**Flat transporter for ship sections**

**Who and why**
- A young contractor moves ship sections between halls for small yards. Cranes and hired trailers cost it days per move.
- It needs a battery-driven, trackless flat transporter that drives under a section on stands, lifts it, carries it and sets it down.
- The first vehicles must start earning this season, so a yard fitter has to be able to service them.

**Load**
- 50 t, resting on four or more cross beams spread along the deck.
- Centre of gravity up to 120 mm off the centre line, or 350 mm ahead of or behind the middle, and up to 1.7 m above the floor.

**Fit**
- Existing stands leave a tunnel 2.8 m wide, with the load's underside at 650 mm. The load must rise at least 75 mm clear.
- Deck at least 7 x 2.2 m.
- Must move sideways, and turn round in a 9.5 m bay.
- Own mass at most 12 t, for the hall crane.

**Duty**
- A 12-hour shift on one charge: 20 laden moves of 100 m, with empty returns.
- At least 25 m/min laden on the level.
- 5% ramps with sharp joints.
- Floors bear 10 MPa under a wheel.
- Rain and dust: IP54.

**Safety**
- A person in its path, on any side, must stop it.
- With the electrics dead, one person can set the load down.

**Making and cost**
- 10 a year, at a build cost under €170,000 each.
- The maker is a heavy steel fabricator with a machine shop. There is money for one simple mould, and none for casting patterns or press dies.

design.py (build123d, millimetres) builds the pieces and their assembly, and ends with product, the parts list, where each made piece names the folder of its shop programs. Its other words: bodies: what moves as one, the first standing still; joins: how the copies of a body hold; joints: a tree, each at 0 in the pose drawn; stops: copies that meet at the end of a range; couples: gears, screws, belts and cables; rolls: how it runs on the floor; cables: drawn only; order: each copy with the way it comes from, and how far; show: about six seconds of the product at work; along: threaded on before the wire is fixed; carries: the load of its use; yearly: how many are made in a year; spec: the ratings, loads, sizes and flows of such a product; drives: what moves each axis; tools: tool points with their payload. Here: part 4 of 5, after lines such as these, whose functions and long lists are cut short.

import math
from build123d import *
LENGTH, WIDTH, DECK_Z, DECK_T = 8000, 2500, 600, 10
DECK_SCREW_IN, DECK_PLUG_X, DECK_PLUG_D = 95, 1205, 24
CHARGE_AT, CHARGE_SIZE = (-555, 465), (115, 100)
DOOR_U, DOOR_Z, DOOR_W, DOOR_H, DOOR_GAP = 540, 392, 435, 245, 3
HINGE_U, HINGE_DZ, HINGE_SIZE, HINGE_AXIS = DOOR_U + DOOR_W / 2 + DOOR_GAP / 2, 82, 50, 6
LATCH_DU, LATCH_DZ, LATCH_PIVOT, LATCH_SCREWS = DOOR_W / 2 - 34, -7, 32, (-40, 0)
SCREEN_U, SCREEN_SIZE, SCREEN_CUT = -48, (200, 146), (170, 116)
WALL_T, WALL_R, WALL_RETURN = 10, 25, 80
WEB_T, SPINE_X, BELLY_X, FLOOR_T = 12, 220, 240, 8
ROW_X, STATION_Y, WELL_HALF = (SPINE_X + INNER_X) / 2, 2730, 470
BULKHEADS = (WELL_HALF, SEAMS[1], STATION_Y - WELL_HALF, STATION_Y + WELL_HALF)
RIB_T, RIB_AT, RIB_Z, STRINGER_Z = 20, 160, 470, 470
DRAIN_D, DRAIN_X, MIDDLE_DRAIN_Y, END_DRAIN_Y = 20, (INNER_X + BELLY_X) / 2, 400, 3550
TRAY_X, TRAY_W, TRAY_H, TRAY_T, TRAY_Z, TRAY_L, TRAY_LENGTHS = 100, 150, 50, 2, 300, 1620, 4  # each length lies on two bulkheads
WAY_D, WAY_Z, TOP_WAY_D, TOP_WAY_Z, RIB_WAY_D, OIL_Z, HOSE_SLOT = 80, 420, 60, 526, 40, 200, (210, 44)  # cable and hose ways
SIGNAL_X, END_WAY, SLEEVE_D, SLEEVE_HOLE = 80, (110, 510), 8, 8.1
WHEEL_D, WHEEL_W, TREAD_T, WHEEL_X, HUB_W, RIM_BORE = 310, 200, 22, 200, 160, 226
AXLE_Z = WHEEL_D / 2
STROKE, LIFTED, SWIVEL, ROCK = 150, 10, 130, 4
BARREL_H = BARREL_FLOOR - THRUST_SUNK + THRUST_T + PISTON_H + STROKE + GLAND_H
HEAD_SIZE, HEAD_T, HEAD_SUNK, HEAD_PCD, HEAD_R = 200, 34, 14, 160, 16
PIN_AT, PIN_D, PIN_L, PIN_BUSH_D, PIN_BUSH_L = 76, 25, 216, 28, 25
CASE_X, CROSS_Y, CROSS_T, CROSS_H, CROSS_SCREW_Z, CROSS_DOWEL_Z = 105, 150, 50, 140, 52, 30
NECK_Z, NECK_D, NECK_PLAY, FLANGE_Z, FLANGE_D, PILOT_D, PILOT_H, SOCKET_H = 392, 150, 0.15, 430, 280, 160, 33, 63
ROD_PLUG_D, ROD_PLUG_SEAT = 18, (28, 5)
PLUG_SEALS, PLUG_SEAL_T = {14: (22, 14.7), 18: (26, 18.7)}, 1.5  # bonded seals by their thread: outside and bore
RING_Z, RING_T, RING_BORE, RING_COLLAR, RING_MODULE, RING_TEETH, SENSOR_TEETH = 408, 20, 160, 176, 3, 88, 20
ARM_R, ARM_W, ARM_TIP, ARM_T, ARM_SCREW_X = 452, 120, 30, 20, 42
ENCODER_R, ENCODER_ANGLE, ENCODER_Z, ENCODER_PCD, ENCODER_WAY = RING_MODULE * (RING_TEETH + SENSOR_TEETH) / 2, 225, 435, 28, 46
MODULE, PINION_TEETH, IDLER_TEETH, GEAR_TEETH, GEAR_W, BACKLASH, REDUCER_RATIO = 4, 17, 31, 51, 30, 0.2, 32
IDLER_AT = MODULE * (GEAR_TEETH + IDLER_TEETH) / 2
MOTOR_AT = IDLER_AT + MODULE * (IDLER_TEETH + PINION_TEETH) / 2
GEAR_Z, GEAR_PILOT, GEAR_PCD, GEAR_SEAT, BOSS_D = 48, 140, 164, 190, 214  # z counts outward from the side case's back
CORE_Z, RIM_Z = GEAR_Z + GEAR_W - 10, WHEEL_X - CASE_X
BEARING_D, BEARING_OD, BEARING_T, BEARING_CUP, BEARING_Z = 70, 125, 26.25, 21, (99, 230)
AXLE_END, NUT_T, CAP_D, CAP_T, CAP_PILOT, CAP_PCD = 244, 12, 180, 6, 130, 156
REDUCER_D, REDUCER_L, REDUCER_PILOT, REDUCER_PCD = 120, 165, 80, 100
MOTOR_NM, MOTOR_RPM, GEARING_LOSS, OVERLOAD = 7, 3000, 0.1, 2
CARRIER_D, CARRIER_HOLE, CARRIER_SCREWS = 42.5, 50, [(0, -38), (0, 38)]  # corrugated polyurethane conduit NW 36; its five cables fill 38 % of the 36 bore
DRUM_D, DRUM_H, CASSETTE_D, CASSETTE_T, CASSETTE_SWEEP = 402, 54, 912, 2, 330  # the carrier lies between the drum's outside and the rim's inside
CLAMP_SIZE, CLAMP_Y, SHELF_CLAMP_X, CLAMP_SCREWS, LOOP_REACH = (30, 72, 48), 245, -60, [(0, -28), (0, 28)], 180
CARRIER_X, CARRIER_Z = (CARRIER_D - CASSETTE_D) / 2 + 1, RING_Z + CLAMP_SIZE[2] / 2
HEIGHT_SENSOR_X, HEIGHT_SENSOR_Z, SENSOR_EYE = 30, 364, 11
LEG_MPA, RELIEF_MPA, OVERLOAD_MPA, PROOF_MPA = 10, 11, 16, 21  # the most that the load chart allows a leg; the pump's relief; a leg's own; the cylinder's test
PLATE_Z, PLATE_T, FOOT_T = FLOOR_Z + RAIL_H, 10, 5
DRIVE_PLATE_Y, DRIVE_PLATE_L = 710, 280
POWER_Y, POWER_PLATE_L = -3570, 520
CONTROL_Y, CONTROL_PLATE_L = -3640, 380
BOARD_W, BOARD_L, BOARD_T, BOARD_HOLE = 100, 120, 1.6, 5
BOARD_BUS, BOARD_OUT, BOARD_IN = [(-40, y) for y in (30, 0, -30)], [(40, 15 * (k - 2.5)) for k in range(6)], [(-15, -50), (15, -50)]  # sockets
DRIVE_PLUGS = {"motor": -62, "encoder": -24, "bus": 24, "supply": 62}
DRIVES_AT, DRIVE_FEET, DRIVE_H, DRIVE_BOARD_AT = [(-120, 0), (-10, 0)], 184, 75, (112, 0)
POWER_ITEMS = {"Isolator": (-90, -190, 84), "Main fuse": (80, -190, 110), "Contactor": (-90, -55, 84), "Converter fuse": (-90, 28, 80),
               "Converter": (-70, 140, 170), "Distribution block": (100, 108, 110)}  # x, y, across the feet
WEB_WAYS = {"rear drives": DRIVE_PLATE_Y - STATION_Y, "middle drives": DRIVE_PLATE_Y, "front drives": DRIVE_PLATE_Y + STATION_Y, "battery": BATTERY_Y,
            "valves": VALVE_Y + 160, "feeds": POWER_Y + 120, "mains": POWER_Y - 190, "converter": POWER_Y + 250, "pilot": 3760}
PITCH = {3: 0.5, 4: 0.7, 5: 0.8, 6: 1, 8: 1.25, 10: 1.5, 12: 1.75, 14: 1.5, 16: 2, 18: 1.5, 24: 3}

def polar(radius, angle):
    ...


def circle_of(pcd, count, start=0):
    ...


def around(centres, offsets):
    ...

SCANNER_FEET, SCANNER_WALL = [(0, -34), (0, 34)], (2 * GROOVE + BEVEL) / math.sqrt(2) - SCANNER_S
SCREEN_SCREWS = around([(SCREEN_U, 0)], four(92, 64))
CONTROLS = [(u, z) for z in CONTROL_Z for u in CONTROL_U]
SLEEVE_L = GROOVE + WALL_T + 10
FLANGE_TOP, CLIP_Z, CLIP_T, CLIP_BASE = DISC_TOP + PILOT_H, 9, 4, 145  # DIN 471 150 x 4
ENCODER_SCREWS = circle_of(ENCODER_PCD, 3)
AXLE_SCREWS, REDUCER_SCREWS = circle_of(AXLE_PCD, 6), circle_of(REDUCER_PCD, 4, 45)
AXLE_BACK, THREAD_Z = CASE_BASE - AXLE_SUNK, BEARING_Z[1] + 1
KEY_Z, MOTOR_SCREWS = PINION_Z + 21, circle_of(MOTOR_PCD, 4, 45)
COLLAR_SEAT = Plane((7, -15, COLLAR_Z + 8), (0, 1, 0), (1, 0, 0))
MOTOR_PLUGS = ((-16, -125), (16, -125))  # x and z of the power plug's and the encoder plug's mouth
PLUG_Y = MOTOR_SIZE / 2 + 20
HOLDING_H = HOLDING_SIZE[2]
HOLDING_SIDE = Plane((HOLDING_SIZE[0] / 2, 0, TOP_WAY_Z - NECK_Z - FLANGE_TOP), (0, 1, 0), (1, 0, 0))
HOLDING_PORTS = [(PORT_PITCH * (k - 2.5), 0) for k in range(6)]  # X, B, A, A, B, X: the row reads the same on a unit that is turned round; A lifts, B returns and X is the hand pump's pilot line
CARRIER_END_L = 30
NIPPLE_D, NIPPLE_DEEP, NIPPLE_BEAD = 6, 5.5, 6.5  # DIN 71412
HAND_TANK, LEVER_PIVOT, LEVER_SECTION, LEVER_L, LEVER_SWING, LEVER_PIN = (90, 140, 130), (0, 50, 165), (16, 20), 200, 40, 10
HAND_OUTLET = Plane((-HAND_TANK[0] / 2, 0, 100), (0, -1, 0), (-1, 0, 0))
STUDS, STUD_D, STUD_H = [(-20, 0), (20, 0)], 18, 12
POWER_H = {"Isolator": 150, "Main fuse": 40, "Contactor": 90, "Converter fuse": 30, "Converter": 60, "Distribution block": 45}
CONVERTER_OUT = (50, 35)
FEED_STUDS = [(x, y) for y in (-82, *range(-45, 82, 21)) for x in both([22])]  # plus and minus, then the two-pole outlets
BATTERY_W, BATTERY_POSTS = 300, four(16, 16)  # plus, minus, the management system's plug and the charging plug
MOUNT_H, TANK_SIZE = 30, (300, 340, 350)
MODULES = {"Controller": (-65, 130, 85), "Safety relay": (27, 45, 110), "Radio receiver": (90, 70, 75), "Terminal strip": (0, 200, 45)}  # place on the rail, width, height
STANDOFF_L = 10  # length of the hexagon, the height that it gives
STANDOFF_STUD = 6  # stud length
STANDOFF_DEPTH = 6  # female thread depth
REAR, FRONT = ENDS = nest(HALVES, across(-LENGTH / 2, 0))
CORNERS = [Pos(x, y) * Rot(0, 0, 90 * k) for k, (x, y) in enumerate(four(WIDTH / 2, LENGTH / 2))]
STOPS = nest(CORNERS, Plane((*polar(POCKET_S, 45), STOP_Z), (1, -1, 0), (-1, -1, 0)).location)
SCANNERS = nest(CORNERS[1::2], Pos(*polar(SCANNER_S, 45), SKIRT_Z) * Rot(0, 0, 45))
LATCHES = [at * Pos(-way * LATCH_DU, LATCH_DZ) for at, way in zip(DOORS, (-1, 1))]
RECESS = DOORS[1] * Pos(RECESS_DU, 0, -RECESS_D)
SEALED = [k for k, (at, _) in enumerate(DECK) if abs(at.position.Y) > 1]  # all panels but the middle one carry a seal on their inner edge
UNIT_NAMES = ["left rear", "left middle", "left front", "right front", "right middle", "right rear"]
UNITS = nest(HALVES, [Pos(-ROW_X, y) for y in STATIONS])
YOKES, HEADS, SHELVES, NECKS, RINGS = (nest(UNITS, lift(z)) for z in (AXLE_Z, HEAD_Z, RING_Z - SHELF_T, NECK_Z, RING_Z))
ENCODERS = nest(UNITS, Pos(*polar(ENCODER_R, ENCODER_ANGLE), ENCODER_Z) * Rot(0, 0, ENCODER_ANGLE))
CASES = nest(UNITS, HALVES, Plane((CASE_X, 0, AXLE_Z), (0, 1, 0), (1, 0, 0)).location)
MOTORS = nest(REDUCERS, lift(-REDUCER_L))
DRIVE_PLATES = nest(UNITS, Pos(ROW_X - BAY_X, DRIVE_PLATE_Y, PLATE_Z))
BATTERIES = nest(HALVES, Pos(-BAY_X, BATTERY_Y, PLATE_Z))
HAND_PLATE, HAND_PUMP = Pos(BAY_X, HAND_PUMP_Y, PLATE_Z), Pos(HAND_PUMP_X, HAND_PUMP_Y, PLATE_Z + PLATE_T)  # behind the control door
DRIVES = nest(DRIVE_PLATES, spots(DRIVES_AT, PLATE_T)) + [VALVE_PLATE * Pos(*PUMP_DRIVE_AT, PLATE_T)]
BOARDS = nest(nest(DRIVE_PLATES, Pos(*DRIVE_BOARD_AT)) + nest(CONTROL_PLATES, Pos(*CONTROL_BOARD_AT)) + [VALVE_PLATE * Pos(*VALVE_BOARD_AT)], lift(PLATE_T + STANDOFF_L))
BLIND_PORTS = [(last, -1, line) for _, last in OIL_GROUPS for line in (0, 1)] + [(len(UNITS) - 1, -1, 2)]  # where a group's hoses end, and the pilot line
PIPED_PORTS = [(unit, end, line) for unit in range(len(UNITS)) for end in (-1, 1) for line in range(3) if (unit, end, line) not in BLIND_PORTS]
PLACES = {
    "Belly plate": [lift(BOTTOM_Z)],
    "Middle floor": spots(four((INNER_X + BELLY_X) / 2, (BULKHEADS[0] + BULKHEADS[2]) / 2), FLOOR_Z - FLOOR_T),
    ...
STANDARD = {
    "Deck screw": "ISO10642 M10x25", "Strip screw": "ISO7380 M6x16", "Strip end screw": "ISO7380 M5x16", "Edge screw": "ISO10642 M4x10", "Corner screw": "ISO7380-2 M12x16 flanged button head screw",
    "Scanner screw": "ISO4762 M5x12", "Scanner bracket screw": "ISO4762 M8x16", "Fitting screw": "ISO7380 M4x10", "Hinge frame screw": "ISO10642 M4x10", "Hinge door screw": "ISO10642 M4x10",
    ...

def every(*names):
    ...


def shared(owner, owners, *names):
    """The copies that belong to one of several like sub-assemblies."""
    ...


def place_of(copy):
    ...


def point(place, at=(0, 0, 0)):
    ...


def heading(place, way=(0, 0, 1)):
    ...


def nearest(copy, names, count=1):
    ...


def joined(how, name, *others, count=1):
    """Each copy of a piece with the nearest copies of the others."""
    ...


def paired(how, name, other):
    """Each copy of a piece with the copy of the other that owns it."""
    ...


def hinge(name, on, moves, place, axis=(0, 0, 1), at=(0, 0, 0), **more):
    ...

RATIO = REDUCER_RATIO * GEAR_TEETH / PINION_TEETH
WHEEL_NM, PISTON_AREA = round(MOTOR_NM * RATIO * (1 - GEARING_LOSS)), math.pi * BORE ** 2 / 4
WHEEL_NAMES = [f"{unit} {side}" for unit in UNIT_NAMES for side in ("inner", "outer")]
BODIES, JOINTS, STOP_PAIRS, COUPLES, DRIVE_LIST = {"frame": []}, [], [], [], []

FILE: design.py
for k, (unit, at) in enumerate(zip(UNIT_NAMES, UNITS)):
    own = lambda *names: shared(k, len(UNITS), *names)
    BODIES[f"{unit} ring"] = own("Angle ring", "Ring bush", "Guide pin", "Carrier shelf", "Carrier drum", "Shelf screw", "Shelf clamp", "Shelf clamp screw")
    BODIES[f"{unit} encoder"] = own("Encoder shaft", "Encoder pinion", "Encoder set screw")
    BODIES[f"{unit} cylinder"] = own("Barrel", "Thrust washer", "Gland", "Gland O-ring", "Gland back-up ring", "Rod seal", "Rod guide ring", "Head plate", "Wiper", "Pin bush", "Head screw", "Tie screw", "Yoke", "Trunnion", "Trunnion washer", "Rock stop",
                                     "Height sensor", "Height sensor screw")
    BODIES[f"{unit} rocker"] = own("Cross plate", "Stop arm", "Stop arm screw", "Trunnion bush", "Grease nipple", "Side case", "Case screw", "Case dowel", "Stub axle", "Axle screw", "Idler pin", "Reducer", "Reducer screw", "Motor", "Motor screw",
                                   "Case cover", "Case cover screw", "Case nipple", "Wheel guard", "Wheel guard screw", "Bearing cone", "Lock nut", "Arm clamp", "Arm clamp screw")
    JOINTS += [hinge(f"{unit} swivel", "frame", f"{unit} ring", RINGS[k], range=[-SWIVEL, SWIVEL], holds_by="load"),  # its two wheels steer it and their brakes hold it
               hinge(f"{unit} encoder", "frame", f"{unit} encoder", ENCODERS[k]),
               {**hinge(f"{unit} lift", f"{unit} ring", f"{unit} cylinder", HEADS[k], (0, 0, -1)), "type": "slide", "range": [-LIFTED, STROKE - LIFTED]},
               hinge(f"{unit} rock", f"{unit} cylinder", f"{unit} rocker", YOKES[k], (0, 1, 0), range=[-ROCK, ROCK], holds_by="load", after={f"{unit} lift": -LIFTED})]  # an uneven floor rocks it at any lift
    STOP_PAIRS += [{"joint": f"{unit} swivel", "at": end, "between": [*own("Stop arm"), stop]} for end, stop in zip((-SWIVEL, SWIVEL), own("Swivel stop"))]
    STOP_PAIRS += [{"joint": f"{unit} rock", "at": end, "between": [own("Cross plate")[0], own("Rock stop")[0]]} for end in (-ROCK, ROCK)]
    STOP_PAIRS += [{"joint": f"{unit} lift", "at": end, "between": own(name, "Piston rod")} for end, name in ((-LIFTED, "Thrust washer"), (STROKE - LIFTED, "Gland"))]
    COUPLES.append({"follows": f"{unit} encoder", "drive": f"{unit} swivel", "ratio": -RING_TEETH / SENSOR_TEETH, "between": own("Encoder pinion", "Angle ring")})
    # The pump's oil drives it, at any angle of the swivel; its brake is the holding valve
    DRIVE_LIST.append({"joint": f"{unit} lift", "by": own("Piston rod", "Barrel"), "with": f"{unit} swivel", "rated": round(LEG_MPA * PISTON_AREA, -2), "peak": round(RELIEF_MPA * PISTON_AREA, -2), "speed": 3.3, "brake": True})
for k, (side, at) in enumerate(zip(WHEEL_NAMES, CASES)):
    own = lambda *names: shared(k, len(CASES), *names)
    rocker, axis = f"{UNIT_NAMES[k // 2]} rocker", (0, 0, -heading(at)[0])  # every wheel turns positively as the vehicle rolls forward
    BODIES[f"{side} wheel"] = own("Wheel core", "Tread", "V-ring", "Bearing cup", "Wheel gear", "Gear screw", "Gear dowel", "Hub cap", "Cap O-ring", "Cap screw")
    BODIES[f"{side} idler"] = own("Idler gear", "Needle bearing")
    BODIES[f"{side} pinion"] = own("Reducer output", "Key", "Pinion", "Pinion set screw")
    BODIES[f"{side} rotor"] = own("Motor rotor", "Reducer input", "Collar screw")
    JOINTS += [hinge(f"{side} {name}", rocker, f"{side} {name}", at, axis, spot) for name, spot in
               (("wheel", (0, 0, RIM_Z + WHEEL_W / 2)), ("idler", (IDLER_AT, 0, GEAR_Z)), ("pinion", (MOTOR_AT, 0, 0)), ("rotor", (MOTOR_AT, 0, -REDUCER_L)))]
    COUPLES += [{"follows": f"{side} idler", "drive": f"{side} wheel", "ratio": -GEAR_TEETH / IDLER_TEETH, "between": own("Idler gear", "Wheel gear")},
                {"follows": f"{side} pinion", "drive": f"{side} idler", "ratio": -IDLER_TEETH / PINION_TEETH, "between": own("Pinion", "Idler gear")},
                {"follows": f"{side} rotor", "drive": f"{side} pinion", "ratio": REDUCER_RATIO, "between": own("Reducer input", "Reducer output"), "unit": True}]
    DRIVE_LIST.append({"joint": f"{side} wheel", "by": own("Motor", "Motor rotor"), "rated": WHEEL_NM, "peak": round(OVERLOAD * WHEEL_NM), "speed": round(6 * MOTOR_RPM / RATIO), "brake": True})
CONTROL_NAMES = ("Black button", "Green button", "White button", "Key switch", "Mode switch")
for k, (door_name, way) in enumerate((("service", -1), ("control", 1))):
    own = lambda *names: shared(k, 2, *names)
    BODIES[f"{door_name} door"] = [f"{door_name.title()} door-1"] + own("Door gasket", "Hinge door leaf", "Hinge door screw", "Latch", "Latch screw")
    BODIES[f"{door_name} latch"] = own("Latch handle", "Latch cam")
    JOINTS += [hinge(f"{door_name} door", "frame", f"{door_name} door", REAR, (0, way, 0), (way * HINGE_U, DOOR_Z, HINGE_AXIS), range=[0, 180], after={f"{door_name} latch": 90}, holds_by=own("Latch cam", "Latch keeper")),
               hinge(f"{door_name} latch", f"{door_name} door", f"{door_name} latch", LATCHES[k], (0, 0, -way), (0, LATCH_PIVOT, 0), range=[0, 90], holds_by=own("Latch handle", "Latch"))]
    STOP_PAIRS += [{"joint": f"{door_name} door", "at": 0, "between": own("Door gasket", "Hatch collar")[:2]},
                   {"joint": f"{door_name} door", "at": 180, "between": [own("Hinge door leaf")[0], own("Hinge frame leaf")[0]]}]
BODIES["control door"] += every("Control box", "Screen", "Screen glass", "Screen screw", "Control nut", *CONTROL_NAMES)
for k, at in enumerate(STOPS):
    BODIES[f"stop button {k + 1}"] = shared(k, 4, "Stop button head")
    JOINTS.append({**hinge(f"stop button {k + 1}", "frame", f"stop button {k + 1}", at, (0, 0, -1)), "type": "slide", "range": [0, 5], "holds_by": shared(k, 4, "Stop button head", "Stop button body")})
BODIES["hand pump lever"] = every("Hand pump lever")
JOINTS.append(hinge("hand pump", "frame", "hand pump lever", HAND_PUMP, (-1, 0, 0), LEVER_PIVOT, range=[0, LEVER_SWING], holds_by="hand"))
STOP_PAIRS.append({"joint": "hand pump", "at": 0, "between": every("Hand pump lever", "Hand pump")})

WALLS, SKINS, FLOORS = ("Rear wall", "Front wall"), ("Rear skin", "Right skin", "Front skin", "Left skin"), ("Middle floor", "End floor")
DECK_PANELS = ("End deck panel", "Deck panel", "Middle deck panel")
JOINS = (
    # MAG fillet welds; the frame's screw holes are drilled and tapped once it is welded
    [[copy, "Belly plate-1", "weld"] for copy in every(*FLOORS, "Spine web", "Bulkhead")]
    + joined("weld", "Bulkhead", "Spine web", "Side wall", count=4) + joined("weld", "Cable tray", "Bulkhead", count=2)
    + [join for name in FLOORS for join in joined("weld", name, "Side wall")] + joined("weld", "End floor", *WALLS)
    + [join for name in WALLS for join in joined("weld", name, "Spine web", "Side wall", count=4)]
    + [join for name in ("Long stringer", "Short stringer", "Long rib") for join in joined("weld", name, "Bulkhead", count=2)]
    + joined("weld", "End stringer", "Bulkhead") + joined("weld", "End stringer", *WALLS)
    + joined("weld", "Cross rib", "Spine web") + joined("weld", "Cross rib", "Side wall") + joined("weld", "Long rib", "Cross rib", count=2) + joined("weld", "Unit seat", "Long rib", "Cross rib", count=4)
    + joined("weld", "Side flange", "Side wall") + joined("weld", "End flange", *WALLS)
    + [[copy, "Spine top-1", "weld"] for copy in every("Spine web", "Bulkhead", "Cross flange")]
    + [join for name in ("Bulkhead", "Spine web", "Side flange") for join in joined("weld", "Cross flange", name)]
    + joined("weld", "Corner plate", *WALLS) + joined("weld", "Corner plate", "End flange") + joined("weld", "Corner plate", "Side flange") + joined("weld", "Corner guard", "Corner plate")
    + joined("weld", "Side ledge", "Side wall") + joined("weld", "End ledge", *WALLS) + joined("weld", "Ledge gusset", *WALLS) + joined("weld", "Lifting pad", "Side wall")
    + paired("weld", "Lifting boss", "Lifting pad") + joined("weld", "Swivel stop", "Bulkhead") + joined("weld", "Hatch collar", "Rear wall")
    + [[keeper, collar, "weld"] for keeper, collar in zip(every("Latch keeper"), every("Hatch collar")[::2])]
    + [join for name in SKINS for join in joined("weld", name, "Side wall", *WALLS) + joined("weld", name, "Side flange", "End flange")]
    + [[lug, f"{SKINS[k // 2 - k % 2]}-1", "weld"] for k, lug in enumerate(every("Cover lug"))] + joined("weld", "Rim bar", *SKINS)
    + [[rail, "Belly plate-1" if abs(x) < BELLY_X else nearest(rail, [FLOORS[abs(y) > BULKHEADS[3]]])[0], "weld"] for rail in every("Mounting rail") for x, y, _ in [place_of(rail).position]]
    + paired("weld", "Stop pocket", "Corner cover") + paired("weld", "Control box", "Control door")  # TIG, which also closes the box's corners
    + paired("weld", "Carrier drum", "Carrier shelf") + paired("weld", "Carrier rim", "Carrier floor") + paired("weld", "Carrier rim", "Carrier lid")  # stitch welds, away from the carrier
    + joined("weld", "Carrier floor", "Bulkhead", count=2) + joined("weld", "Carrier floor", "Side wall") + joined("weld", "Carrier floor", "Spine web")
    + joined("glue", "Door gasket", "Service door", "Control door") + [[seal, every(*DECK_PANELS)[k], "glue"] for seal, k in zip(every("Seam seal"), SEALED)]
    + paired("glue", "Edge cap", "Safety edge") + paired("glue", "Cable sleeve", "Edge rail") + paired("overmould", "Tread", "Wheel core") + paired("clamp", "Motor rotor", "Reducer input")
    + [join for name in MODULES for join in joined("snap", name, "DIN rail")] + paired("glue", "Screen glass", "Screen")
    + [join for name, seat in (("Thrust washer", "Barrel"), ("Wiper", "Head plate"), ("Pin bush", "Head plate"), ("Trunnion", "Yoke"), ("Rock stop", "Yoke"), ("Flange dowel", "Top flange"), ("Ring bush", "Angle ring"),
                               ("Rod dowel", "Piston rod"), ("Guide pin", "Angle ring"), ("Trunnion bush", "Cross plate"), ("Case dowel", "Side case"), ("Idler pin", "Side case"), ("Needle bearing", "Idler gear"),
                               ("Bearing cup", "Wheel core"), ("Gear dowel", "Wheel core")) for join in paired("press", name, seat)]
    + paired("snap", "Circlip", "Top flange")
    + paired("press", "Rod seal", "Gland")  # it is folded into its groove, where its outer lip grips with 1.6 of interference
)


def lifted(height):
    return {f"{unit} lift": height for unit in UNIT_NAMES}


def steered(angle):
    """All units swivelled on the spot, each by turning its two wheels against each other."""
    rolled = angle * (WHEEL_X + WHEEL_W / 2) / AXLE_Z
    return {f"{unit} swivel": angle for unit in UNIT_NAMES} | {f"{side} wheel": round(rolled * heading(at)[0]) for side, at in zip(WHEEL_NAMES, CASES)}


# ---- Order of assembly
OUT, BACK, ABOVE, BELOW = (0, 0, 1), (0, 0, -1), [0, 0, 1], [0, 0, -1]


def put(copies, travel, way=OUT):
    """Steps for copies that each come along their own axis, or from one side of the vehicle if way is a list."""
    ways = {}
    for copy in copies:
        ways.setdefault(tuple(way if isinstance(way, list) else heading(place_of(copy), way)), []).append(copy)
    return [{"put": names, "from": list(side), "travel": travel} for side, names in ways.items()]


def screwed(copies):
    return put(copies, int(STANDARD[copies[0].rpartition("-")[0]].split()[1].split("x")[1]) + 20)


def stretched(copies):  # seals, strips and grommets are stretched or folded into place
    return [{"put": copies, "in_place": "opened"}]


def group(first, steps, travel, way=OUT):
    """A sub-assembly that is built aside on its first copies, and then put in."""
    side = way if isinstance(way, list) else heading(place_of(first[0]), way)
    return [{"group": f"{first[0]} set", "steps": [{"put": first}, *steps]}, {"put": [f"@{first[0]} set"], "from": side, "travel": travel}]


def side_steps(k):
    own = lambda *names: shared(k, len(CASES), *names)
    return (group(own("Side case"), put(own("Case dowel"), 30, BACK) + put(own("Idler pin"), 90) + put(own("Stub axle"), 70) + screwed(own("Axle screw")), 60) + screwed(own("Case screw"))
            + group(own("Reducer", "Reducer output", "Reducer input"), put(own("Key"), 15, (1, 0, 0)) + put(own("Pinion"), 60) + screwed(own("Pinion set screw")) + put(own("Collar screw"), 80), 100, BACK) + screwed(own("Reducer screw"))
            + put(own("Motor", "Motor rotor"), 60, BACK) + screwed(own("Motor screw"))
            + group(own("Idler gear"), put(own("Needle bearing"), 40), 50) + put(own("Case cover"), 180) + screwed(own("Case cover screw")) + put(own("Case nipple"), 30)
            + put(own("Wheel guard"), 40) + screwed(own("Wheel guard screw"))
            + put(own("Bearing cone")[:1], 160, BACK)
            + group(own("Wheel core"), [{"put": own("Tread"), "in_place": "poured"}] + put(own("Bearing cup"), 70) + stretched(own("V-ring")) + put(own("Gear dowel"), 30, BACK) + put(own("Wheel gear"), 40, BACK) + screwed(own("Gear screw")), 230)
            + put(own("Bearing cone")[1:], 60) + put(own("Lock nut"), 40) + group(own("Hub cap"), stretched(own("Cap O-ring")), 30) + screwed(own("Cap screw")))


def unit_steps(k):
    own = lambda *names: shared(k, len(UNITS), *names)
    steps = (put(own("Thrust washer"), BARREL_H)
             + group(own("Piston rod"), put(own("Rod plug seal"), 30) + put(own("Rod plug", "Rod dowel"), 30) + stretched(own("Guide ring", "Piston seal")), BARREL_H)
             + group(own("Gland"), stretched(own("Rod seal", "Rod guide ring", "Gland back-up ring")) + stretched(own("Gland O-ring")), 200)
             + group(own("Head plate"), put(own("Wiper", "Pin bush"), 40), 130) + screwed(own("Head screw"))
             + group(own("Yoke"), put(own("Trunnion", "Rock stop"), 60), 180, BACK) + screwed(own("Tie screw"))
             + put(own("Height sensor"), 30) + screwed(own("Height sensor screw")) + put(own("Port O-ring"), 20)
             + group(own("Top flange"), put(own("Flange dowel"), 30)
                     + group(own("Angle ring"), put(own("Ring bush"), 30, BACK) + put(own("Guide pin"), PIN_L + 10), 60, BACK) + put(own("Circlip"), 20, BACK)
                     + group(own("Encoder bracket"), put(own("Encoder", "Encoder shaft"), 40) + screwed(own("Encoder screw")) + put(own("Encoder pinion"), 30, BACK) + screwed(own("Encoder set screw")), 30, (1, 0, 0))
                     + screwed(own("Encoder bracket screw"))
                     + group(own("Carrier shelf"), put(own("Carrier drum", "Shelf clamp"), 30) + screwed(own("Shelf clamp screw")), PIN_L + DRUM_H, BACK) + screwed(own("Shelf screw")), 250) + screwed(own("Rod screw")) + put(own("Trunnion washer"), 50))
    for side in (2 * k, 2 * k + 1):
        arm = group(own("Stop arm"), put(own("Arm clamp"), 30) + screwed(own("Arm clamp screw")), 30) + screwed(own("Stop arm screw")) if side == 2 * k else []
        steps += group(shared(side, len(CASES), "Cross plate"), put(shared(side, len(CASES), "Trunnion bush", "Grease nipple"), 50) + arm, 60, BACK)
    return group(own("Barrel"), steps + side_steps(2 * k) + side_steps(2 * k + 1), 560, BELOW)


def door_steps(k, name):
    own = lambda *names: shared(k, 2, *names)
    steps = put(every("Control box"), 70, BACK) if k else []
    steps += put(own("Door gasket"), 70, BACK) + put(own("Latch", "Latch handle"), 40) + screwed(own("Latch screw"))
    if k:
        steps += put(every("Screen", "Screen glass"), 100) + screwed(every("Screen screw")) + put(every(*CONTROL_NAMES), 100) + put(every("Control nut"), 50, BACK)
    return (group([f"{name}-1"], steps, 150) + put(own("Hinge frame leaf", "Hinge door leaf"), 20) + screwed(own("Hinge frame screw", "Hinge door screw"))
            + [{"put": own("Latch cam"), "path": [[0, 200, 0], [0, 0, 300]]}])


ORDER = [{"put": every("Belly plate")}]
for names in (FLOORS, ["Spine web"], ["Mounting rail"], ["Bulkhead"], ["Swivel stop"]):
    ORDER += put(every(*names), 520, ABOVE)
for k in range(TRAY_LENGTHS):
    ORDER += put(shared(k, TRAY_LENGTHS, "Cable tray"), LENGTH, [0, -1, 0])
ORDER += put(every("Side wall"), 50) + put(every(*WALLS), 300)
for k in range(len(UNITS)):
    ORDER += group(shared(k, len(UNITS), "Carrier floor"), put(shared(k, len(UNITS), "Carrier rim"), 30) + put(shared(k, len(UNITS), "Carrier lid"), 30), 220)
for names in (["Cross rib"], ["Long rib"], ["Unit seat", "Long stringer", "Short stringer", "End stringer"], ["Spine top"], ["Cross flange", "End flange"], ["Side flange"], ["Corner plate"]):
    ORDER += put(every(*names), 150, ABOVE)
ORDER += put(every("Hatch collar")[::2], 80) + put(every("Hatch collar")[1::2], 80) + put(every("Latch keeper"), 40)
ORDER += put(every("Lifting pad"), 80) + put(every("Lifting boss"), 80) + put(every("Ledge gusset"), 150, (-1, -1, 0)) + put(every("End ledge"), 80) + put(every("Side ledge"), 80)
for k, name in enumerate(SKINS):
    ORDER += group(every(name), put([every("Cover lug")[2 * k], every("Cover lug")[(2 * k + 3) % 8]], 80, heading(place_of(f"{name}-1"), BACK)), 100)
ORDER += put(every("Corner guard"), 60, ABOVE) + put(every("Rim bar"), 40) + stretched(every("Web grommet", "Wall grommet", "Well grommet", "Rib grommet", "Socket grommet"))
ORDER += put(every("Floor drain", "Belly drain"), 30, BELOW)
for k in range(len(UNITS)):
    ORDER += unit_steps(k)
ORDER += screwed(every("Flange screw"))
for k, valve in enumerate(every("Holding valve")):
    in_ports = lambda name, ports: put([copy for copy, (unit, _, _) in zip(every(name), ports) if unit == k], 30)
    ORDER += group([valve], in_ports("Port fitting", PIPED_PORTS) + in_ports("Port plug seal", BLIND_PORTS) + in_ports("Port plug", BLIND_PORTS), 120)
for k, at in enumerate(UNITS):  # down into the bay, under the side flange and onto the bulkhead
    way = [[length * v for v in heading(at, axis)] for axis, length in (((0, 1, 0), 120), ((1, 0, 0), 150), (OUT, 250))]
    ORDER += [{"put": [copy], "path": way} for copy in shared(k, len(UNITS), "Fixed carrier end", "Fixed carrier screw")]
ORDER += screwed(every("Holding valve screw")) + put(every("Rubber mount"), 480) + put(every("Pump set"), 450) + screwed(every("Pump screw"))
for k, plate in enumerate(every("Drive plate", "Control plate", "Valve plate")):
    mine = lambda name: shared(k, len(BOARDS), name)
    steps = put(mine("Standoff"), 20) + put(mine("IO board"), 20) + screwed(mine("Board screw"))
    if plate.startswith("Control"):
        steps += put(shared(k - 6, 2, "DIN rail"), 20) + screwed(shared(k - 6, 2, "DIN rail screw")) + put(every(*MODULES)[3:] if k > 6 else every(*MODULES)[:3], 20)
    else:
        first = 2 * min(k, len(UNITS))
        steps += put(every("Servo drive")[first:first + 2], 20) + screwed(every("Drive screw")[2 * first:2 * first + 4])
    if plate.startswith("Valve"):
        steps += (group(every("Manifold"), put(every("Hose fitting", "Manifold plug seal"), 30) + put(every("Manifold plug"), 30), 30) + screwed(every("Manifold screw"))
                  + put(every("Seat valve"), 20) + put(every("Lift valve"), 20) + screwed(every("Lift valve screw")))
    ORDER += group([plate], steps, 480)
ORDER += group(every("Hand pump plate"), put(every("Hand pump", "Hand pump lever"), 30) + screwed(every("Hand pump screw")) + put(every("Hand pump fitting"), 30), 480)
ORDER += (group(every("Power plate"), put(every(*POWER_ITEMS), 30) + screwed(every("Switchgear screw")), 480) + put(every("Battery"), 480) + screwed(every("Plate screw"))
          + put(every("Green lamp", "Sounder", "Aerial", "Pendant socket", "Charge socket"), 60) + put(every("Round lamp", "Round lamp lens"), 60) + screwed(every("Fitting screw"))
          + [{"put": every("Pendant socket nut"), "path": [[0, 160, 0], [0, 0, 350]]}])
for k in range(len(SCANNERS)):
    ORDER += group(shared(k, 2, "Scanner bracket"), put(shared(k, 2, "Scanner"), 80) + screwed(shared(k, 2, "Scanner screw")), 250, (-1, 0, 0))
ORDER += screwed(every("Scanner bracket screw"))
for k in range(len(CORNERS)):
    own = lambda *names: shared(k, 4, *names)
    ORDER += group(own("Corner cover"), put(own("Stop pocket"), 60, BACK) + put(own("Stop button body", "Stop button head"), 60) + put(own("Stop button nut"), 30, BACK) + put(own("Stop button contacts"), 30, BACK), 250, (-1, -1, 0))
ORDER += (screwed(every("Corner screw")) + door_steps(0, "Service door") + door_steps(1, "Control door") + put(every("Side strip"), 30) + screwed(every("Strip screw")) + screwed(every("Strip end screw"))
          + put(every("Edge rail"), 30) + screwed(every("Edge screw")) + put(every("Cable sleeve"), SLEEVE_L + 10))
for k in range(len(ENDS)):
    ORDER += group(shared(k, 2, "Safety edge"), put(shared(k, 2, "Switch strip"), WIDTH, (1, 0, 0)), WIDTH + 20, (1, 0, 0))
ORDER += put(every("Edge cap")[::2], 20, BACK) + put(every("Edge cap")[1::2], 20)
for seal, k in zip(every("Seam seal"), SEALED):
    ORDER += group([every(*DECK_PANELS)[k]], put([seal], 20, (0, 1, 0)), 50)
ORDER += put([panel for k, panel in enumerate(every(*DECK_PANELS)) if k not in SEALED], 50) + screwed(every("Deck screw")) + put(every("Deck plug"), 30)

# ---- Pieces
ORANGE, DECK_BLACK, BLACK = "#f28500 paint", "#2b2e35 paint", "#1c1c1e paint"
S355, S235, C45, ALLOY, CASE_STEEL, ALUMINIUM = "structural steel S355", "mild steel S235", "steel C45", "alloy steel 42CrMo4", "case-hardening steel 16MnCr5", "aluminium 6061-T6"

MADE = [
    (S355, ORANGE, ["Belly plate", *FLOORS, "Spine web", "Bulkhead", "Side wall", *WALLS, "Long stringer", "Short stringer", "End stringer", "Long rib", "Cross rib", "Unit seat", "Side flange", "End flange",
                    "Spine top", "Cross flange", "Corner plate", "Lifting pad", "Lifting boss", "Swivel stop"]),
    (S235, ORANGE, [*SKINS, "Side ledge", "End ledge", "Ledge gusset", "Corner guard", "Cover lug", "Hatch collar", "Latch keeper", "Rim bar", "Cable tray", "Mounting rail", "Corner cover", "Stop pocket", "Service door", "Control door", "Control box",
                    "Carrier floor", "Carrier rim", "Carrier lid"]),
    (S355, DECK_BLACK, DECK_PANELS),
    (S355, BLACK, ["Barrel", "Cross plate", "Stop arm", "Side case"]),
    (S235, BLACK, ["Scanner bracket", "Encoder bracket", "Carrier shelf", "Carrier drum", "Case cover", "Wheel guard"]),
    (C45, "blackened steel", ["Top flange", "Head plate", "Angle ring"]), (C45, "#4a4d52 paint", ["Wheel core"]),  # the core's coat is the tread's bonding primer
    (ALLOY, "chrome", ["Piston rod"]), (ALLOY, "blackened steel", ["Yoke"]), (ALLOY, "ground steel", ["Trunnion", "Rock stop", "Guide pin", "Stub axle"]),  # quenched and tempered as sold
    (CASE_STEEL, "ground steel", ["Idler pin", "Idler gear", "Wheel gear", "Pinion"]),
    ("phosphor bronze", "bronze", ["Thrust washer", "Gland", "Ring bush"]),
    ("acetal (POM)", "white plastic", ["Encoder pinion"]),
    ("rubber", "#b5633a rubber", ["Tread"]),  # polyurethane rubber (AU), 95 Shore A; no other rubber bears 6.25 t on this wheel
    ("rubber EPDM", "black rubber", ["Side strip", "Safety edge", "Edge cap"]), ("foam", "black rubber", ["Door gasket"]),
    (ALUMINIUM, "aluminium", ["Hub cap", "Manifold", "Drive plate", "Control plate", "Valve plate", "Power plate", "Hand pump plate"]), ("aluminium 6063-T6", "aluminium", ["Edge rail"]),
    ("FR4", "green plastic", ["IO board"]),
]


def threads(d, points, z0, z1, male=False, pitch=None):
    return [{"male": male, "d": d, "pitch": pitch or PITCH[d], "from": [x, y, z0], "to": [x, y, z1]} for x, y in points]


def bought(name, material, finish, grams, tapped_holes=()):
    return {"bought": name, "material": material, "finish": finish, "grams": grams, **({"threads": tapped_holes} if tapped_holes else {})}


CENTRE = [(0, 0)]
BUTTON_THREAD, PLUG_THREAD = threads(22, CENTRE, -13, -0.5, True, 1.5), threads(14, CENTRE, -12, 0, True)
STOP_NAME, SCREEN_NAME, LAMP_NAME = "emergency stop button 22 mm, twist release, 2 NC", "7 inch operator panel 24 V 7 W, IP65", "round LED signal lamp 105 mm, 24 V 3 W, IP67"
HINGE_NAME, LATCH_NAME, ENCODER_NAME = "die-cast hinge 50 x 50, 180 degrees", "flush lever latch 28 x 108, quarter turn with detents and a key lock", "multi-turn absolute encoder 36 mm, CANopen, 24 V 1 W"
MOTOR_NAME = "servo motor 110 mm, 72 V 2.2 kW, 7 N m, 3000 rpm, with 24 V spring brake and absolute encoder"
REDUCER_NAME, BEARING_NAME = "planetary reducer 120 mm, 32:1, 260 N m, 416 N m peak, taper roller output bearings", "taper roller bearing 30214, 70 x 125 x 26.25"
PUMP_NAME = f"hydraulic power unit 72 V 4.4 kW, 15 L/min, 35 L tank with filter, relief valve set to {10 * RELIEF_MPA} bar"
HAND_PUMP_NAME = "hydraulic lever hand pump, 3 cm3 a stroke, with 1 L tank, release valve and 60 bar relief valve"
BOUGHT = {
    "Green lamp": bought("LED marker lamp 92 x 44, green, 24 V 2 W, IP67", "PC", "#22e060 plastic", 45),
    "Round lamp": bought(LAMP_NAME, "PC", "black plastic", 150), "Round lamp lens": bought(LAMP_NAME, "PC", "#1878a8 plastic", 20),
    "Sounder": bought("voice alarm sounder 132 mm, 24 V 10 W, IP65", "ABS", "black plastic", 480),
    "Aerial": bought("433 MHz whip aerial on a panel bracket", "PA6", "black plastic", 60),
    "Pendant socket": bought("22 mm panel socket with cap, for the wired pendant, with two 20 A pins for a 24 V rescue feed", "PA6", "black plastic", 25, BUTTON_THREAD),
    "Charge socket": bought("DC charging socket with flap, 100 V 80 A, IP54", "PA6", "black plastic", 320),
    "Scanner": bought("safety laser scanner 270 degrees, 24 V 4 W", "PC", "black plastic", 670, threads(5, around([(52, 0)], SCANNER_FEET), 0, 10)),
    "Switch strip": bought("ribbon switch for safety edges, 16 mm, 24 V, with 8k2 end resistor", "TPE", "grey plastic", 220),
    "Cable sleeve": bought("nylon tube 8 x 6, 80 long", "PA6", "black plastic", 2),
    "Stop button body": bought(STOP_NAME, "PA6", "black plastic", 14, BUTTON_THREAD), "Stop button head": bought(STOP_NAME, "PA6", "#b3121b plastic", 9),
    "Stop button contacts": bought(STOP_NAME, "PA6", "grey plastic", 28), "Stop button nut": bought(STOP_NAME, "PA6", "grey plastic", 2, threads(22, CENTRE, -5, 0, pitch=1.5)),
    **{name: bought("panel nut M22x1.5", "PA6", "grey plastic", 2, threads(22, CENTRE, -5, 0, pitch=1.5)) for name in ("Control nut", "Pendant socket nut")},
    **{name: bought(f"22 mm {kind}, 24 V 3 A", "PA6", finish, 30, BUTTON_THREAD) for name, kind, finish in zip(
        CONTROL_NAMES, ("push button", "green lit push button", "white lit push button", "key switch", "rotary selector switch"), ("black plastic", "#22e060 plastic", "white plastic", "nickel", "black plastic"))},
    "Screen": bought(SCREEN_NAME, "ABS", "#3c3d44 plastic", 560, threads(4, around([(-SCREEN_U, 0)], SCREEN_SCREWS), 0, 6)), "Screen glass": bought(SCREEN_NAME, "PC", "#9a9aa8 plastic", 40),
    "Hinge frame leaf": bought(HINGE_NAME, "zinc", BLACK, 55), "Hinge door leaf": bought(HINGE_NAME, "zinc", BLACK, 45),
    "Latch": bought(LATCH_NAME, "zinc", "#77787c paint", 130, threads(4, [(0, z) for z in LATCH_SCREWS], 0, 6)), "Latch handle": bought(LATCH_NAME, "zinc", "#8d8e92 paint", 48), "Latch cam": bought(LATCH_NAME, "steel", "zinc steel", 14),
    "Motor": bought(MOTOR_NAME, "aluminium", BLACK, 6900), "Motor rotor": bought(MOTOR_NAME, "steel", "steel", 2850),
    "Reducer": bought(REDUCER_NAME, "steel", "#b9bcc0 paint", 7800, threads(10, REDUCER_SCREWS, 0, -20) + threads(8, MOTOR_SCREWS, -REDUCER_L, 20 - REDUCER_L)),
    "Reducer output": bought(REDUCER_NAME, "steel", "steel", 1400), "Reducer input": bought(REDUCER_NAME, "steel", "steel", 950, [{"male": False, "d": 6, "pitch": PITCH[6], "from": point(COLLAR_SEAT.location, (0, 0, -8)), "to": point(COLLAR_SEAT.location, (0, 0, -26))}]),
    "Key": bought("parallel key DIN 6885 A 10 x 8 x 40", C45, "steel", 24),
    "Bearing cup": bought(BEARING_NAME, "bearing steel 100Cr6", "ground steel", 412), "Bearing cone": bought(BEARING_NAME, "bearing steel 100Cr6", "ground steel", 838),
    "Lock nut": bought("self-locking bearing nut KMK 14, M70 x 2", "steel", "steel", 230, threads(BEARING_D, CENTRE, 0, NUT_T, pitch=2)),
    "Needle bearing": bought("drawn cup needle bearing HK3026, 30 x 37 x 26", "bearing steel 100Cr6", "steel", 56),
    "V-ring": bought("V-ring seal VL-220, NBR", "rubber NBR", "black rubber", 25),
    "Rod seal": bought("hydraulic rod seal 110 x 125 x 10, NBR u-cup with a fabric heel, 400 bar", "rubber NBR", "black rubber", 30),
    "Gland back-up ring": bought("slit PTFE back-up ring ISO 3601-4, 134.2 x 140 x 1.4", "PTFE", "white plastic", 2),
    "Wiper": bought("hydraulic wiper seal 110 x 120 x 7, NBR in a steel case", "rubber NBR", "black rubber", 11),
    "Piston seal": bought("double-acting piston seal 125 x 110 x 10, 400 bar", "rubber NBR", "black rubber", 32),
    "Guide ring": bought("slit piston guide strip 1.5 x 34.8, fabric composite, 100 MPa, for a 125 bore", "phenolic laminate", "brown plastic", 27),
    "Rod guide ring": bought("slit rod guide strip 1.5 x 34.8, fabric composite, 100 MPa, for a 110 rod", "phenolic laminate", "brown plastic", 24),
    "Pin bush": bought("wrapped composite bush 25 x 28 x 25", "bronze", "bronze", 24), "Trunnion bush": bought("wrapped composite bush 60 x 65 x 40", "bronze", "bronze", 150),
    "Trunnion washer": bought("composite thrust washer 60 x 90 x 2", "bronze", "bronze", 52),
    "Circlip": bought("shaft circlip DIN 471 150 x 4", "spring steel", "blackened steel", 120),
    **{name: bought(f"grease nipple M6, DIN 71412 {form}", "steel", "zinc steel", grams, threads(NIPPLE_D, CENTRE, -NIPPLE_DEEP, 0, True))
       for name, form, grams in (("Grease nipple", "C, 90 degrees", 8.3), ("Case nipple", "A, straight", 3))},
    **{name: bought("screw plug DIN908 M14x1.5, steel", "steel", "zinc steel", 19, PLUG_THREAD) for name in ("Manifold plug", "Port plug")},
    "Rod plug": bought("screw plug DIN908 M18x1.5, steel", "steel", "zinc steel", 32, threads(ROD_PLUG_D, CENTRE, -12, 0, True)),
    **{name: bought(f"bonded seal washer M{d}, {bore} x {outside} x {PLUG_SEAL_T}, steel with an NBR lip", "steel", "zinc steel", grams)
       for name, d, grams in (("Rod plug seal", ROD_PLUG_D, 3), ("Port plug seal", 14, 2), ("Manifold plug seal", 14, 2)) for outside, bore in [PLUG_SEALS[d]]},
    **{name: bought("straight stud fitting ISO 8434 8L, M14x1.5, 315 bar", "steel", "zinc steel", 42, PLUG_THREAD) for name in ("Hose fitting", "Port fitting", "Hand pump fitting")},
    "Encoder": bought(ENCODER_NAME, "aluminium", "aluminium", 130, threads(3, ENCODER_SCREWS, 0, 7)), "Encoder shaft": bought(ENCODER_NAME, "stainless steel 304", "steel", 18),
    "Height sensor": bought("laser distance sensor 15 to 200 mm, 24 V 1 W, 0 to 10 V", "PC", "blue plastic", 45),
    "Holding valve": bought("flanged load-holding valve block, 350 bar: normally closed solenoid poppet 24 V 18 W, hose-burst valve 25 L/min, lowering poppet opened by 40 bar pilot pressure "
                            f"with a 1 L/min flow regulator, overload relief valve {10 * OVERLOAD_MPA} bar, pressure transducer, through ports and face O-rings", "steel", "zinc steel", 8600,
                            [{"male": False, "d": 14, "pitch": PITCH[14], "from": point(HOLDING_SIDE.location, at), "to": point(HOLDING_SIDE.location, (*at, -15))} for at in HOLDING_PORTS]),
    "Lift valve": bought("4/3 proportional solenoid valve ISO 4401-03, centre with P and A shut and B open to T, with push pins and face O-rings, 24 V 30 W, 315 bar", "cast iron", "#2f5f9e paint", 2000),
    "Seat valve": bought("sandwich seat valve ISO 4401-03, normally closed solenoid poppet in A, leak-tight both ways, with face O-rings, 24 V 18 W, 315 bar", "steel", "zinc steel", 1400),
    "Hand pump": bought(HAND_PUMP_NAME, "aluminium", "#b3121b paint", 3800, [{"male": False, "d": 14, "pitch": PITCH[14], "from": point(HAND_OUTLET.location), "to": point(HAND_OUTLET.location, (0, 0, -15))}]),
    "Hand pump lever": bought(HAND_PUMP_NAME, "steel", BLACK, 520),
    "Fixed carrier end": bought("flanged end fitting for corrugated conduit NW 36", "PA6", "black plastic", 50),
    **{name: bought("foot clamp with a snap lid and two M6 inserts, for corrugated conduit NW 36", "PA6", "black plastic", 55, threads(6, CLAMP_SCREWS, 0, 14)) for name in ("Shelf clamp", "Arm clamp")},
    "Pump set": bought(PUMP_NAME, "steel", "#2f5f9e paint", 96000),
    "Rubber mount": bought("rubber buffer 30 x 30, M8 stud and M8 thread", "rubber NR", "black rubber", 45, threads(8, CENTRE, -16, 0, True) + threads(8, CENTRE, MOUNT_H, MOUNT_H - 12)),
    "Battery": bought("LiFePO4 battery pack 76.8 V 200 Ah with management system, 250 A fuse, protection and thermistors", "steel", "#3f8a4a paint", 145000),
    "Servo drive": bought("servo drive 24 to 90 V, 70 A, 140 A peak, CANopen, safe torque off, brake output", "aluminium", "#4a4d52 paint", 1300),
    # Every power stud wears a rubber boot, which isn't drawn
    "Isolator": bought("battery isolator switch 96 V 600 A", "PA6", "red plastic", 900), "Main fuse": bought("fuse 500 A 125 V DC in its holder", "PA6", "black plastic", 220),
    "Contactor": bought("DC contactor 96 V 600 A with precharge, coil 24 V 4 W", "PA6", "black plastic", 700), "Converter": bought("DC-DC converter 60 to 100 V in, 24 V 35 A out, fused", "aluminium", "aluminium", 1600),
    "Distribution block": bought("two-pole distribution block 630 A, 14 ways fused 63 A", "PA6", "grey plastic", 1600), "Converter fuse": bought("fuse 20 A 125 V DC in its holder", "PA6", "black plastic", 70),
    "Controller": bought("vehicle motion controller with inertial sensor, CAN hub, two 24 V inlets and fused outlets, 15 W", "PC", "#4a4d52 plastic", 700), "Safety relay": bought("two-channel safety controller relay, 24 V 4 W", "PA6", "yellow plastic", 300),
    "Radio receiver": bought("radio remote receiver 433 MHz with safe stop, 24 V 3 W", "PC", "grey plastic", 260), "Terminal strip": bought("rail terminal strip, 36 ways, 24 A", "PA6", "grey plastic", 320),
    "DIN rail": bought("top-hat mounting rail EN 60715 35 x 7.5, 320 long", "steel", "zinc steel", 110),
    "Standoff": bought("male-female hexagon standoff M3 x 10 + 6, 5.5 across flats, brass", "brass", "brass", 2, threads(3, CENTRE, -0.75, -STANDOFF_STUD, True) + threads(3, CENTRE, STANDOFF_L, STANDOFF_L - STANDOFF_DEPTH)),
    **{name: bought(f"membrane rubber grommet, {hole} mm hole, {wall} mm panel", "rubber EPDM", "black rubber", grams) for name, hole, wall, grams in (
        ("Web grommet", WAY_D, WEB_T, 28), ("Wall grommet", WAY_D, WALL_T, 26), ("Well grommet", TOP_WAY_D, WEB_T, 21),
        ("Rib grommet", RIB_WAY_D, RIB_T, 18), ("Socket grommet", TOP_WAY_D, WALL_T, 19))},
    **{name: bought(f"push-in one-way rubber drain plug, {DRAIN_D} mm hole, {wall} mm panel", "rubber EPDM", "black rubber", 6) for name, wall in (("Floor drain", FLOOR_T), ("Belly drain", WEB_T))},
    "Seam seal": bought("self-adhesive closed-cell EPDM foam strip 6 x 8, 2500 long", "foam", "black rubber", 18),
    "Deck plug": bought("flush protection plug for an M24 thread, with a hexagon socket and a sealing patch", "aluminium", "aluminium", 10, threads(DECK_PLUG_D, CENTRE, 1 - DECK_T, 0, True)),
    "Corner screw": bought("flanged button head screw ISO 7380-2 M12 x 16", "steel", "black paint", 27, threads(12, CENTRE, -16, 0, True)),
}
PIECES = {name: {"folder": name.lower().replace(" ", "_"), "material": material, "finish": finish} for material, finish, names in MADE for name in names}
PIECES |= {name: {"bought": size} for name, size in STANDARD.items()} | BOUGHT
PIECES["Stub axle"]["threads"] = threads(BEARING_D, CENTRE, THREAD_Z, AXLE_END, True, 2)
for name in ("Strip end screw", "Fitting screw", "Hinge frame screw", "Hinge door screw"):
    PIECES[name]["finish"] = "zinc steel"
for name in ("Guide ring", "Rod guide ring", "Gland back-up ring"):
    PIECES[name]["flexible"] = True

# ---- Cables and hoses
BEND = 3.6  # least bend radius, in diameters
POWER_CABLE, SIGNAL_CABLE, SAFETY_CABLE, PLUS_CABLE, PLAIN = "orange rubber", "grey rubber", "yellow rubber", "red rubber", "black rubber"
CABLES, SOCKET_TOP = [], 9.5


def via(place, *corners, body="frame", radius=None):
    return [(body, Vector(*point(place, corner)), radius) for corner in corners]


def cable(d, finish, *stretches):
    """A cable along straight runs, with an arc at each corner."""
    bodies, corners, radii = zip(*[corner for stretch in stretches for corner in stretch])
    ways = [(b - a).normalized() for a, b in zip(corners, corners[1:])]
    through = [(bodies[0], corners[0], ways[0])]
    for body, corner, radius, a, b in zip(bodies[1:], corners[1:], radii[1:], ways, ways[1:]):
        half, radius = math.radians(a.get_angle(b)) / 2, radius or BEND * d
        if half > 0.01:
            leg, middle = radius * math.tan(half), corner + (b - a).normalized() * radius * (1 / math.cos(half) - 1)
            through += [(body, corner - a * leg, a), *[(body, middle, (a + b).normalized())] * (half > 0.4), (body, corner + b * leg, b)]
    through.append((bodies[-1], corners[-1], ways[-1]))
    CABLES.append({"d": d, "finish": finish, "through": [[body, [round(v, 1) for v in at], [round(v, 3) for v in way]] for body, at, way in through]})


def rising(place, at, level):
    """From a socket on top of a unit straight up to a level."""
    x, y, z = point(place, at)
    return via(WORLD, (x, y, z), (x, y, level))


def falling(place, at, level):
    return rising(place, at, level)[::-1]


def beside(path, side, up):
    """A path's neighbour in a bundle."""
    normals = [Vector(a[1] - b[1], b[0] - a[0]).normalized() for a, b in zip(path, path[1:])]
    return [tuple(Vector(p) + (a + b) * (side / (1 + a.dot(b))) + Vector(0, 0, up)) for p, a, b in zip(path, normals[:1] + normals, normals + normals[-1:])]


def crossing(side, y, z, lane):
    """From a lane of the spine out through a web."""
    return via(WORLD, (lane, y, z), (side * (SPINE_X + 70), y, z))


def in_tray(lane, d, start, end, layer=0):
    way, z = math.copysign(1, end - start), TRAY_Z + TRAY_T + d * (layer + 0.5) + 0.5
    return via(WORLD, (lane, start + way * 200, z), (lane, end - way * 200, z)) if abs(end - start) > 500 else []


def plug(name, x=0):
    return x, DRIVE_PLUGS[name], DRIVE_H


def socket(at):
    return *at, BOARD_T + SOCKET_TOP


def stud(name, at, level, copy=0):
    return rising(PLACES[name][copy], (*at, POWER_H[name] + STUD_H), level)


def terminal(name, x, y, level):
    return rising(PLACES[name][0], (x, y, MODULES[name][2]), level)


WORLD = Location()
BRANCHES = [(math.copysign(1, at.position.X), at.position.Y) for at in DRIVE_PLATES] + [(-1, WEB_WAYS["valves"])]  # side and web hole of each unit's drives, and of the pump's
# The carrier runs straight into its cassette, along the rim, through a half turn and back along the drum to the shelf's clamp; a swivel of 130 degrees rolls that turn on by 44.
# From there a free loop, 480 long, hangs down to the clamp on the stop arm, and takes the lift and the rocking.
LOOP_OUT, LOOP_IN, ARM_CLAMP_Z = -CARRIER_X, (DRUM_D + CARRIER_D) / 2, AXLE_Z + CROSS_H / 2 + ARM_T + CLAMP_SIZE[2] / 2
LOOP_START, LOOP_TURN, LOOP_END, LOOP_STEP, CARRIER_BEND = 180, 260, 160, 20, (LOOP_OUT - LOOP_IN) / 2


def loop_corners(radius, start, end):
    """The corners of a run round the unit's axis."""
    return [polar(radius / math.cos(math.radians(LOOP_STEP / 2)), start + LOOP_STEP * (k + 0.5)) for k in range((end - start) // LOOP_STEP)]


OUTER_RUN = [(x, y, LOOP_OUT) for x, y in loop_corners(LOOP_OUT, LOOP_START, LOOP_TURN)]
HALF_BEND = [(x, y, CARRIER_BEND) for x, y in around([polar(r, LOOP_TURN) for r in (LOOP_OUT, LOOP_IN)], [polar(CARRIER_BEND, LOOP_TURN + 90)])]
INNER_RUN = [(x, y, -LOOP_IN) for x, y in loop_corners(LOOP_IN, LOOP_END, LOOP_TURN)[::-1]]
OFF_THE_DRUM = (LOOP_IN - polar(CLAMP_Y, LOOP_END)[1]) / polar(1, LOOP_END)[0], CLAMP_Y, -CARRIER_BEND
CARRIER_WAY = [*OUTER_RUN, *HALF_BEND, *INNER_RUN, OFF_THE_DRUM]  # corners and their radii, positive for a left turn

# Drive feeds in the left tray, bus cables in the right one
for k, (drive, (dy, dz)) in enumerate(zip(DRIVES, sorted([(0, 0), *circle_of(30, 6), *circle_of(52, 6, 30)]))):
    (side, y), layer = BRANCHES[k // 2], k % 2
    lane, start, level = 15 * (k // 2) - 165, WEB_WAYS["feeds"] + dy, WAY_Z - 2 - 16 * layer
    spine = in_tray(lane, 14, start, y, layer)
    turns = via(WORLD, (lane, start, WAY_Z + dz)) + spine + crossing(side, y + 12, level, lane) if spine else crossing(side, y + 12, level, TRAY_X)
    cable(14, POWER_CABLE, stud("Distribution block", FEED_STUDS[k + 2], WAY_Z + dz), via(WORLD, (-SPINE_X - 30, start, WAY_Z + dz)), turns, falling(drive, plug("supply"), level))
for k, (side, y) in enumerate(BRANCHES):
    lane, board, drive = 40 + 11 * k, BOARDS[k if k < len(UNITS) else -1], DRIVES[min(2 * k + 1, len(DRIVES) - 1)]
    cable(9, SIGNAL_CABLE, terminal("Controller", 15 * k - 52, 13, TRAY_Z + 20), in_tray(lane, 9, CONTROL_Y + 100, y), crossing(side, y - 12, WAY_Z - 10, lane)[:1], via(WORLD, (side * (SPINE_X + 30), y - 12, WAY_Z - 10)),
          falling(board, socket(BOARD_BUS[0]), WAY_Z - 50))
    cable(7, SIGNAL_CABLE, rising(board, socket(BOARD_BUS[1]), 290), falling(drive, plug("bus", 18), 290))

# Each wheel unit
for k, (unit, at) in enumerate(zip(UNIT_NAMES, UNITS)):
    turning, cylinder, rocker, board, drives = f"{unit} ring", f"{unit} cylinder", f"{unit} rocker", BOARDS[k], DRIVES[2 * k:2 * k + 2]

    def carried(side, up, start=WELL_HALF + 150):
        first, *corners, _ = beside([(x, y, CARRIER_Z) for x, y, *_ in [(CARRIER_X, start), *CARRIER_WAY, (SHELF_CLAMP_X, CLAMP_Y)]], side, up)
        swivel = [way for n, (corner, (*_, radius)) in enumerate(zip(corners, CARRIER_WAY))
                  for way in via(at, corner, body="frame" if n < len(OUTER_RUN) else turning, radius=abs(radius - side) * (0.99 if abs(radius) < LOOP_IN else 0.93))]
        loop = [way for body, z in ((turning, CARRIER_Z + up), (rocker, ARM_CLAMP_Z - up))
                for way in via(at, (LOOP_REACH + up, CLAMP_Y + side, z), body=body, radius=0.99 * ((CARRIER_Z - ARM_CLAMP_Z) / 2 + up))]
        return via(at, first) + swivel + loop

    cable(CARRIER_D, PLAIN, carried(0, 0, WELL_HALF + CARRIER_END_L), via(at, (-CLAMP_SIZE[0] / 2, CLAMP_Y, ARM_CLAMP_Z), body=rocker))
    cable(7, SIGNAL_CABLE, rising(drives[1], plug("bus", -18), 275), falling(drives[0], plug("bus"), 275))
    for n, way in enumerate((1, -1)):
        for name, d, finish, (side, up), (x, z) in (("motor", 14, POWER_CABLE, (0, 7.2 * way), MOTOR_PLUGS[0]), ("encoder", 6, SIGNAL_CABLE, (10.5, 3.2 * way), MOTOR_PLUGS[1])):
            y, level = CLAMP_Y + side, 292 - up
            turns = [(-45, y, ARM_CLAMP_Z - up)] + [(-145 - side, y, level), (-145 - side, -y, level), (40, -y, level)] * (way < 0)  # the rear motor's go round behind the cylinder
            cable(d, finish, rising(drives[n], plug(name), 335 + 20 * way + side), carried(side, up), via(at, *turns, body=rocker), via(MOTORS[2 * k + n], (x, PLUG_Y, -65), (x, PLUG_Y, z), body=rocker))
    cable(5, SIGNAL_CABLE, rising(board, socket(BOARD_IN[0]), 380), carried(-10.5, 0), via(at, (-60, CLAMP_Y - 10.5, ARM_CLAMP_Z), (-60, 170, 310), body=rocker),
          via(at, (HEIGHT_SENSOR_X, 170, HEIGHT_SENSOR_Z), (HEIGHT_SENSOR_X, HEAD_SIZE / 2 + 20, HEIGHT_SENSOR_Z), body=cylinder))
    valve_top, encoder = NECK_Z + FLANGE_TOP + HOLDING_H, polar(ENCODER_R, ENCODER_ANGLE)
    for start, (dx, dz), port in (([(-14, 19, valve_top + 18), (-14, 100, valve_top + 18)], (-7, 5), BOARD_OUT[0]), ([(22, 25, valve_top + 18), (22, 90, valve_top + 18)], (7, 5), BOARD_IN[1]),
                                  ([(*encoder, ENCODER_Z + 58), (*encoder, TOP_WAY_Z), (-90, 122, TOP_WAY_Z - 5)], (0, -5), BOARD_BUS[2])):
        cable(6, SIGNAL_CABLE, via(at, *start, *[(SIGNAL_X + dx, y, TOP_WAY_Z + dz) for y in (122, WELL_HALF + 50)]), falling(board, socket(port), 470))

# Batteries and switchgear
for k, (at, side) in enumerate(zip(BATTERIES, (-1, 1))):
    posts = [point(at, (BATTERY_W / 2 + 14, y, WAY_Z - PLATE_Z + z)) for y, z in BATTERY_POSTS]
    for n, (finish, end) in enumerate(((PLUS_CABLE, stud("Main fuse", STUDS[1], WAY_Z - 12)), (PLAIN, stud("Contactor", STUDS[1], WAY_Z - 12, 1)))):
        (x, y, z), lane, way_y, way_z = posts[n], 19 * n - 57, WEB_WAYS["mains"] + 24 * n - 12, WAY_Z + 24 * k - 12
        cable(18, finish, via(WORLD, (x, y, z), (lane, y, z)), in_tray(lane, 18, y, POWER_Y + 50, k), via(WORLD, (lane, way_y, way_z), (-SPINE_X - 35, way_y, way_z)), end[::-1])
    (x, y, z), lane = posts[2], 120 + 8 * k
    cable(6, SIGNAL_CABLE, via(WORLD, (x, y, z), (lane, y, z)), in_tray(lane, 6, y, CONTROL_Y + 100), terminal("Controller", 38 + 15 * k, -13, TRAY_Z + 50)[::-1])
charge_y, (x, y, z) = -CHARGE_AT[0], posts[3]
cable(18, POWER_CABLE, via(WORLD, (24 - WIDTH / 2, charge_y, CHARGE_AT[1]), (-1050, charge_y, CHARGE_AT[1]), (-800, DRIVE_PLATE_Y, WAY_Z + 16), (-120, DRIVE_PLATE_Y, WAY_Z + 16), (100, y, z), (x, y, z)))
for finish, level, a, b in ((PLUS_CABLE, 380, ("Main fuse", STUDS[0], 0), ("Isolator", STUDS[1], 0)), (PLUS_CABLE, 380, ("Isolator", STUDS[0], 0), ("Contactor", STUDS[0], 0)),
                            (PLUS_CABLE, 345, ("Contactor", STUDS[1], 0), ("Distribution block", FEED_STUDS[0], 0)), (PLAIN, 320, ("Contactor", STUDS[0], 1), ("Distribution block", FEED_STUDS[1], 0))):
    link = stud(*a[:2], level, a[2]) + stud(*b[:2], level, b[2])[::-1]
    apart = (link[2][1] - link[1][1]).normalized().cross(Vector(0, 0, STUD_D / 2))
    for way in (-1, 1):  # two cables side by side, their lugs back to back
        cable(18, finish, [(body, corner + apart * way, radius) for body, corner, radius in link])
for finish, a, b in ((PLUS_CABLE, ("Contactor", (STUDS[0][0], 6), 290, 0), ("Converter fuse", STUDS[0], 290)), (PLUS_CABLE, ("Converter fuse", STUDS[1], 260), ("Converter", STUDS[0], 260)),
                     (PLAIN, ("Contactor", (STUDS[1][0], 6), 290, 1), ("Converter", STUDS[1], 290))):
    cable(6, finish, stud(*a), stud(*b)[::-1])
for k in range(len(PLACES["Contactor"])):
    cable(5, SAFETY_CABLE, terminal("Safety relay", 14 * k - 14, 16, WAY_Z + 14), crossing(-1, WEB_WAYS["converter"] + 16 * k - 8, WAY_Z + 14, -TRAY_X), falling(PLACES["Contactor"][k], (0, 24, POWER_H["Contactor"]), 480))
cable(12, PLAIN, stud("Converter", CONVERTER_OUT, WAY_Z - 10), crossing(-1, WEB_WAYS["converter"], WAY_Z - 10, -150)[::-1], terminal("Controller", -52, -13, WAY_Z - 50)[::-1])

# Controls
cable(9, SIGNAL_CABLE, terminal("Controller", -37, -13, 290), falling(BOARDS[6], socket(BOARD_BUS[0]), 290))
cable(9, SIGNAL_CABLE, terminal("Controller", 53, 13, TRAY_Z + 20), in_tray(140, 9, CONTROL_Y + 100, -CONTROL_Y - 100), falling(BOARDS[7], socket(BOARD_BUS[0]), TRAY_Z + 20))
cable(7, SAFETY_CABLE, terminal("Controller", 8, -13, 300), terminal("Safety relay", -14, 0, 300)[::-1])
cable(7, SIGNAL_CABLE, terminal("Controller", 23, -13, 330), terminal("Radio receiver", 0, 0, 330)[::-1])
cable(5, SAFETY_CABLE, terminal("Safety relay", 17, -16, 300), terminal("Radio receiver", -10, -16, 300)[::-1])
cable(11, SAFETY_CABLE, terminal("Safety relay", 14, 16, TRAY_Z + 20), in_tray(155, 11, CONTROL_Y + 100, -CONTROL_Y - 100), terminal("Terminal strip", -80, 0, TRAY_Z + 20)[::-1])
SCREEN_BACK = -32
cable(9, SIGNAL_CABLE, via(RECESS, (SCREEN_U, 0, SCREEN_BACK), (SCREEN_U, 0, -100), body="control door"), via(WORLD, (HINGE_U + 100, -3820, 300), (HINGE_U + 100, -3680, 330)),
      crossing(1, -WEB_WAYS["front drives"], WAY_Z + 22, TRAY_X)[::-1], terminal("Controller", -22, -13, WAY_Z + 22)[::-1])
for k, (u, z) in enumerate(CONTROLS):
    depth, terminal_u = -52 - 6 * (k % 2), 20 - 10 * (k % 2)
    for dz, finish in ((3, PLUS_CABLE), (-3, SIGNAL_CABLE)):  # 24 V from the screen, and back to its input
        cable(2.5, finish, via(RECESS, (u, z + dz, -38), (u, z + dz, depth), (terminal_u, z * 0.8 + dz, depth), (terminal_u, z * 0.8 + dz, SCREEN_BACK), body="control door"))

# Lamps, stop buttons, scanners and edges are wired behind the skin, and come in through the end walls
FACE_Y, LOOM_Z = -LENGTH / 2, 550


def to_skin(half, way, depth, dz, reach=True):
    """From the spine through an end wall, and along the room behind the skin."""
    u, y, z = way * (END_WAY[0] + depth - 41), FACE_Y + depth, END_WAY[1] + dz
    return via(half, (u, FACE_Y + 130, z), (u, y, z), *[(way * x, y, LOOM_Z + dz) for x in (260, 900)] * reach)


def safety_input(end, n):
    return terminal("Safety relay", *[(0, 0), (14, 0), (-17, -16), (-6, -16)][n], 470) if end == 0 else terminal("Terminal strip", 30 * n - 45, 0, 470)
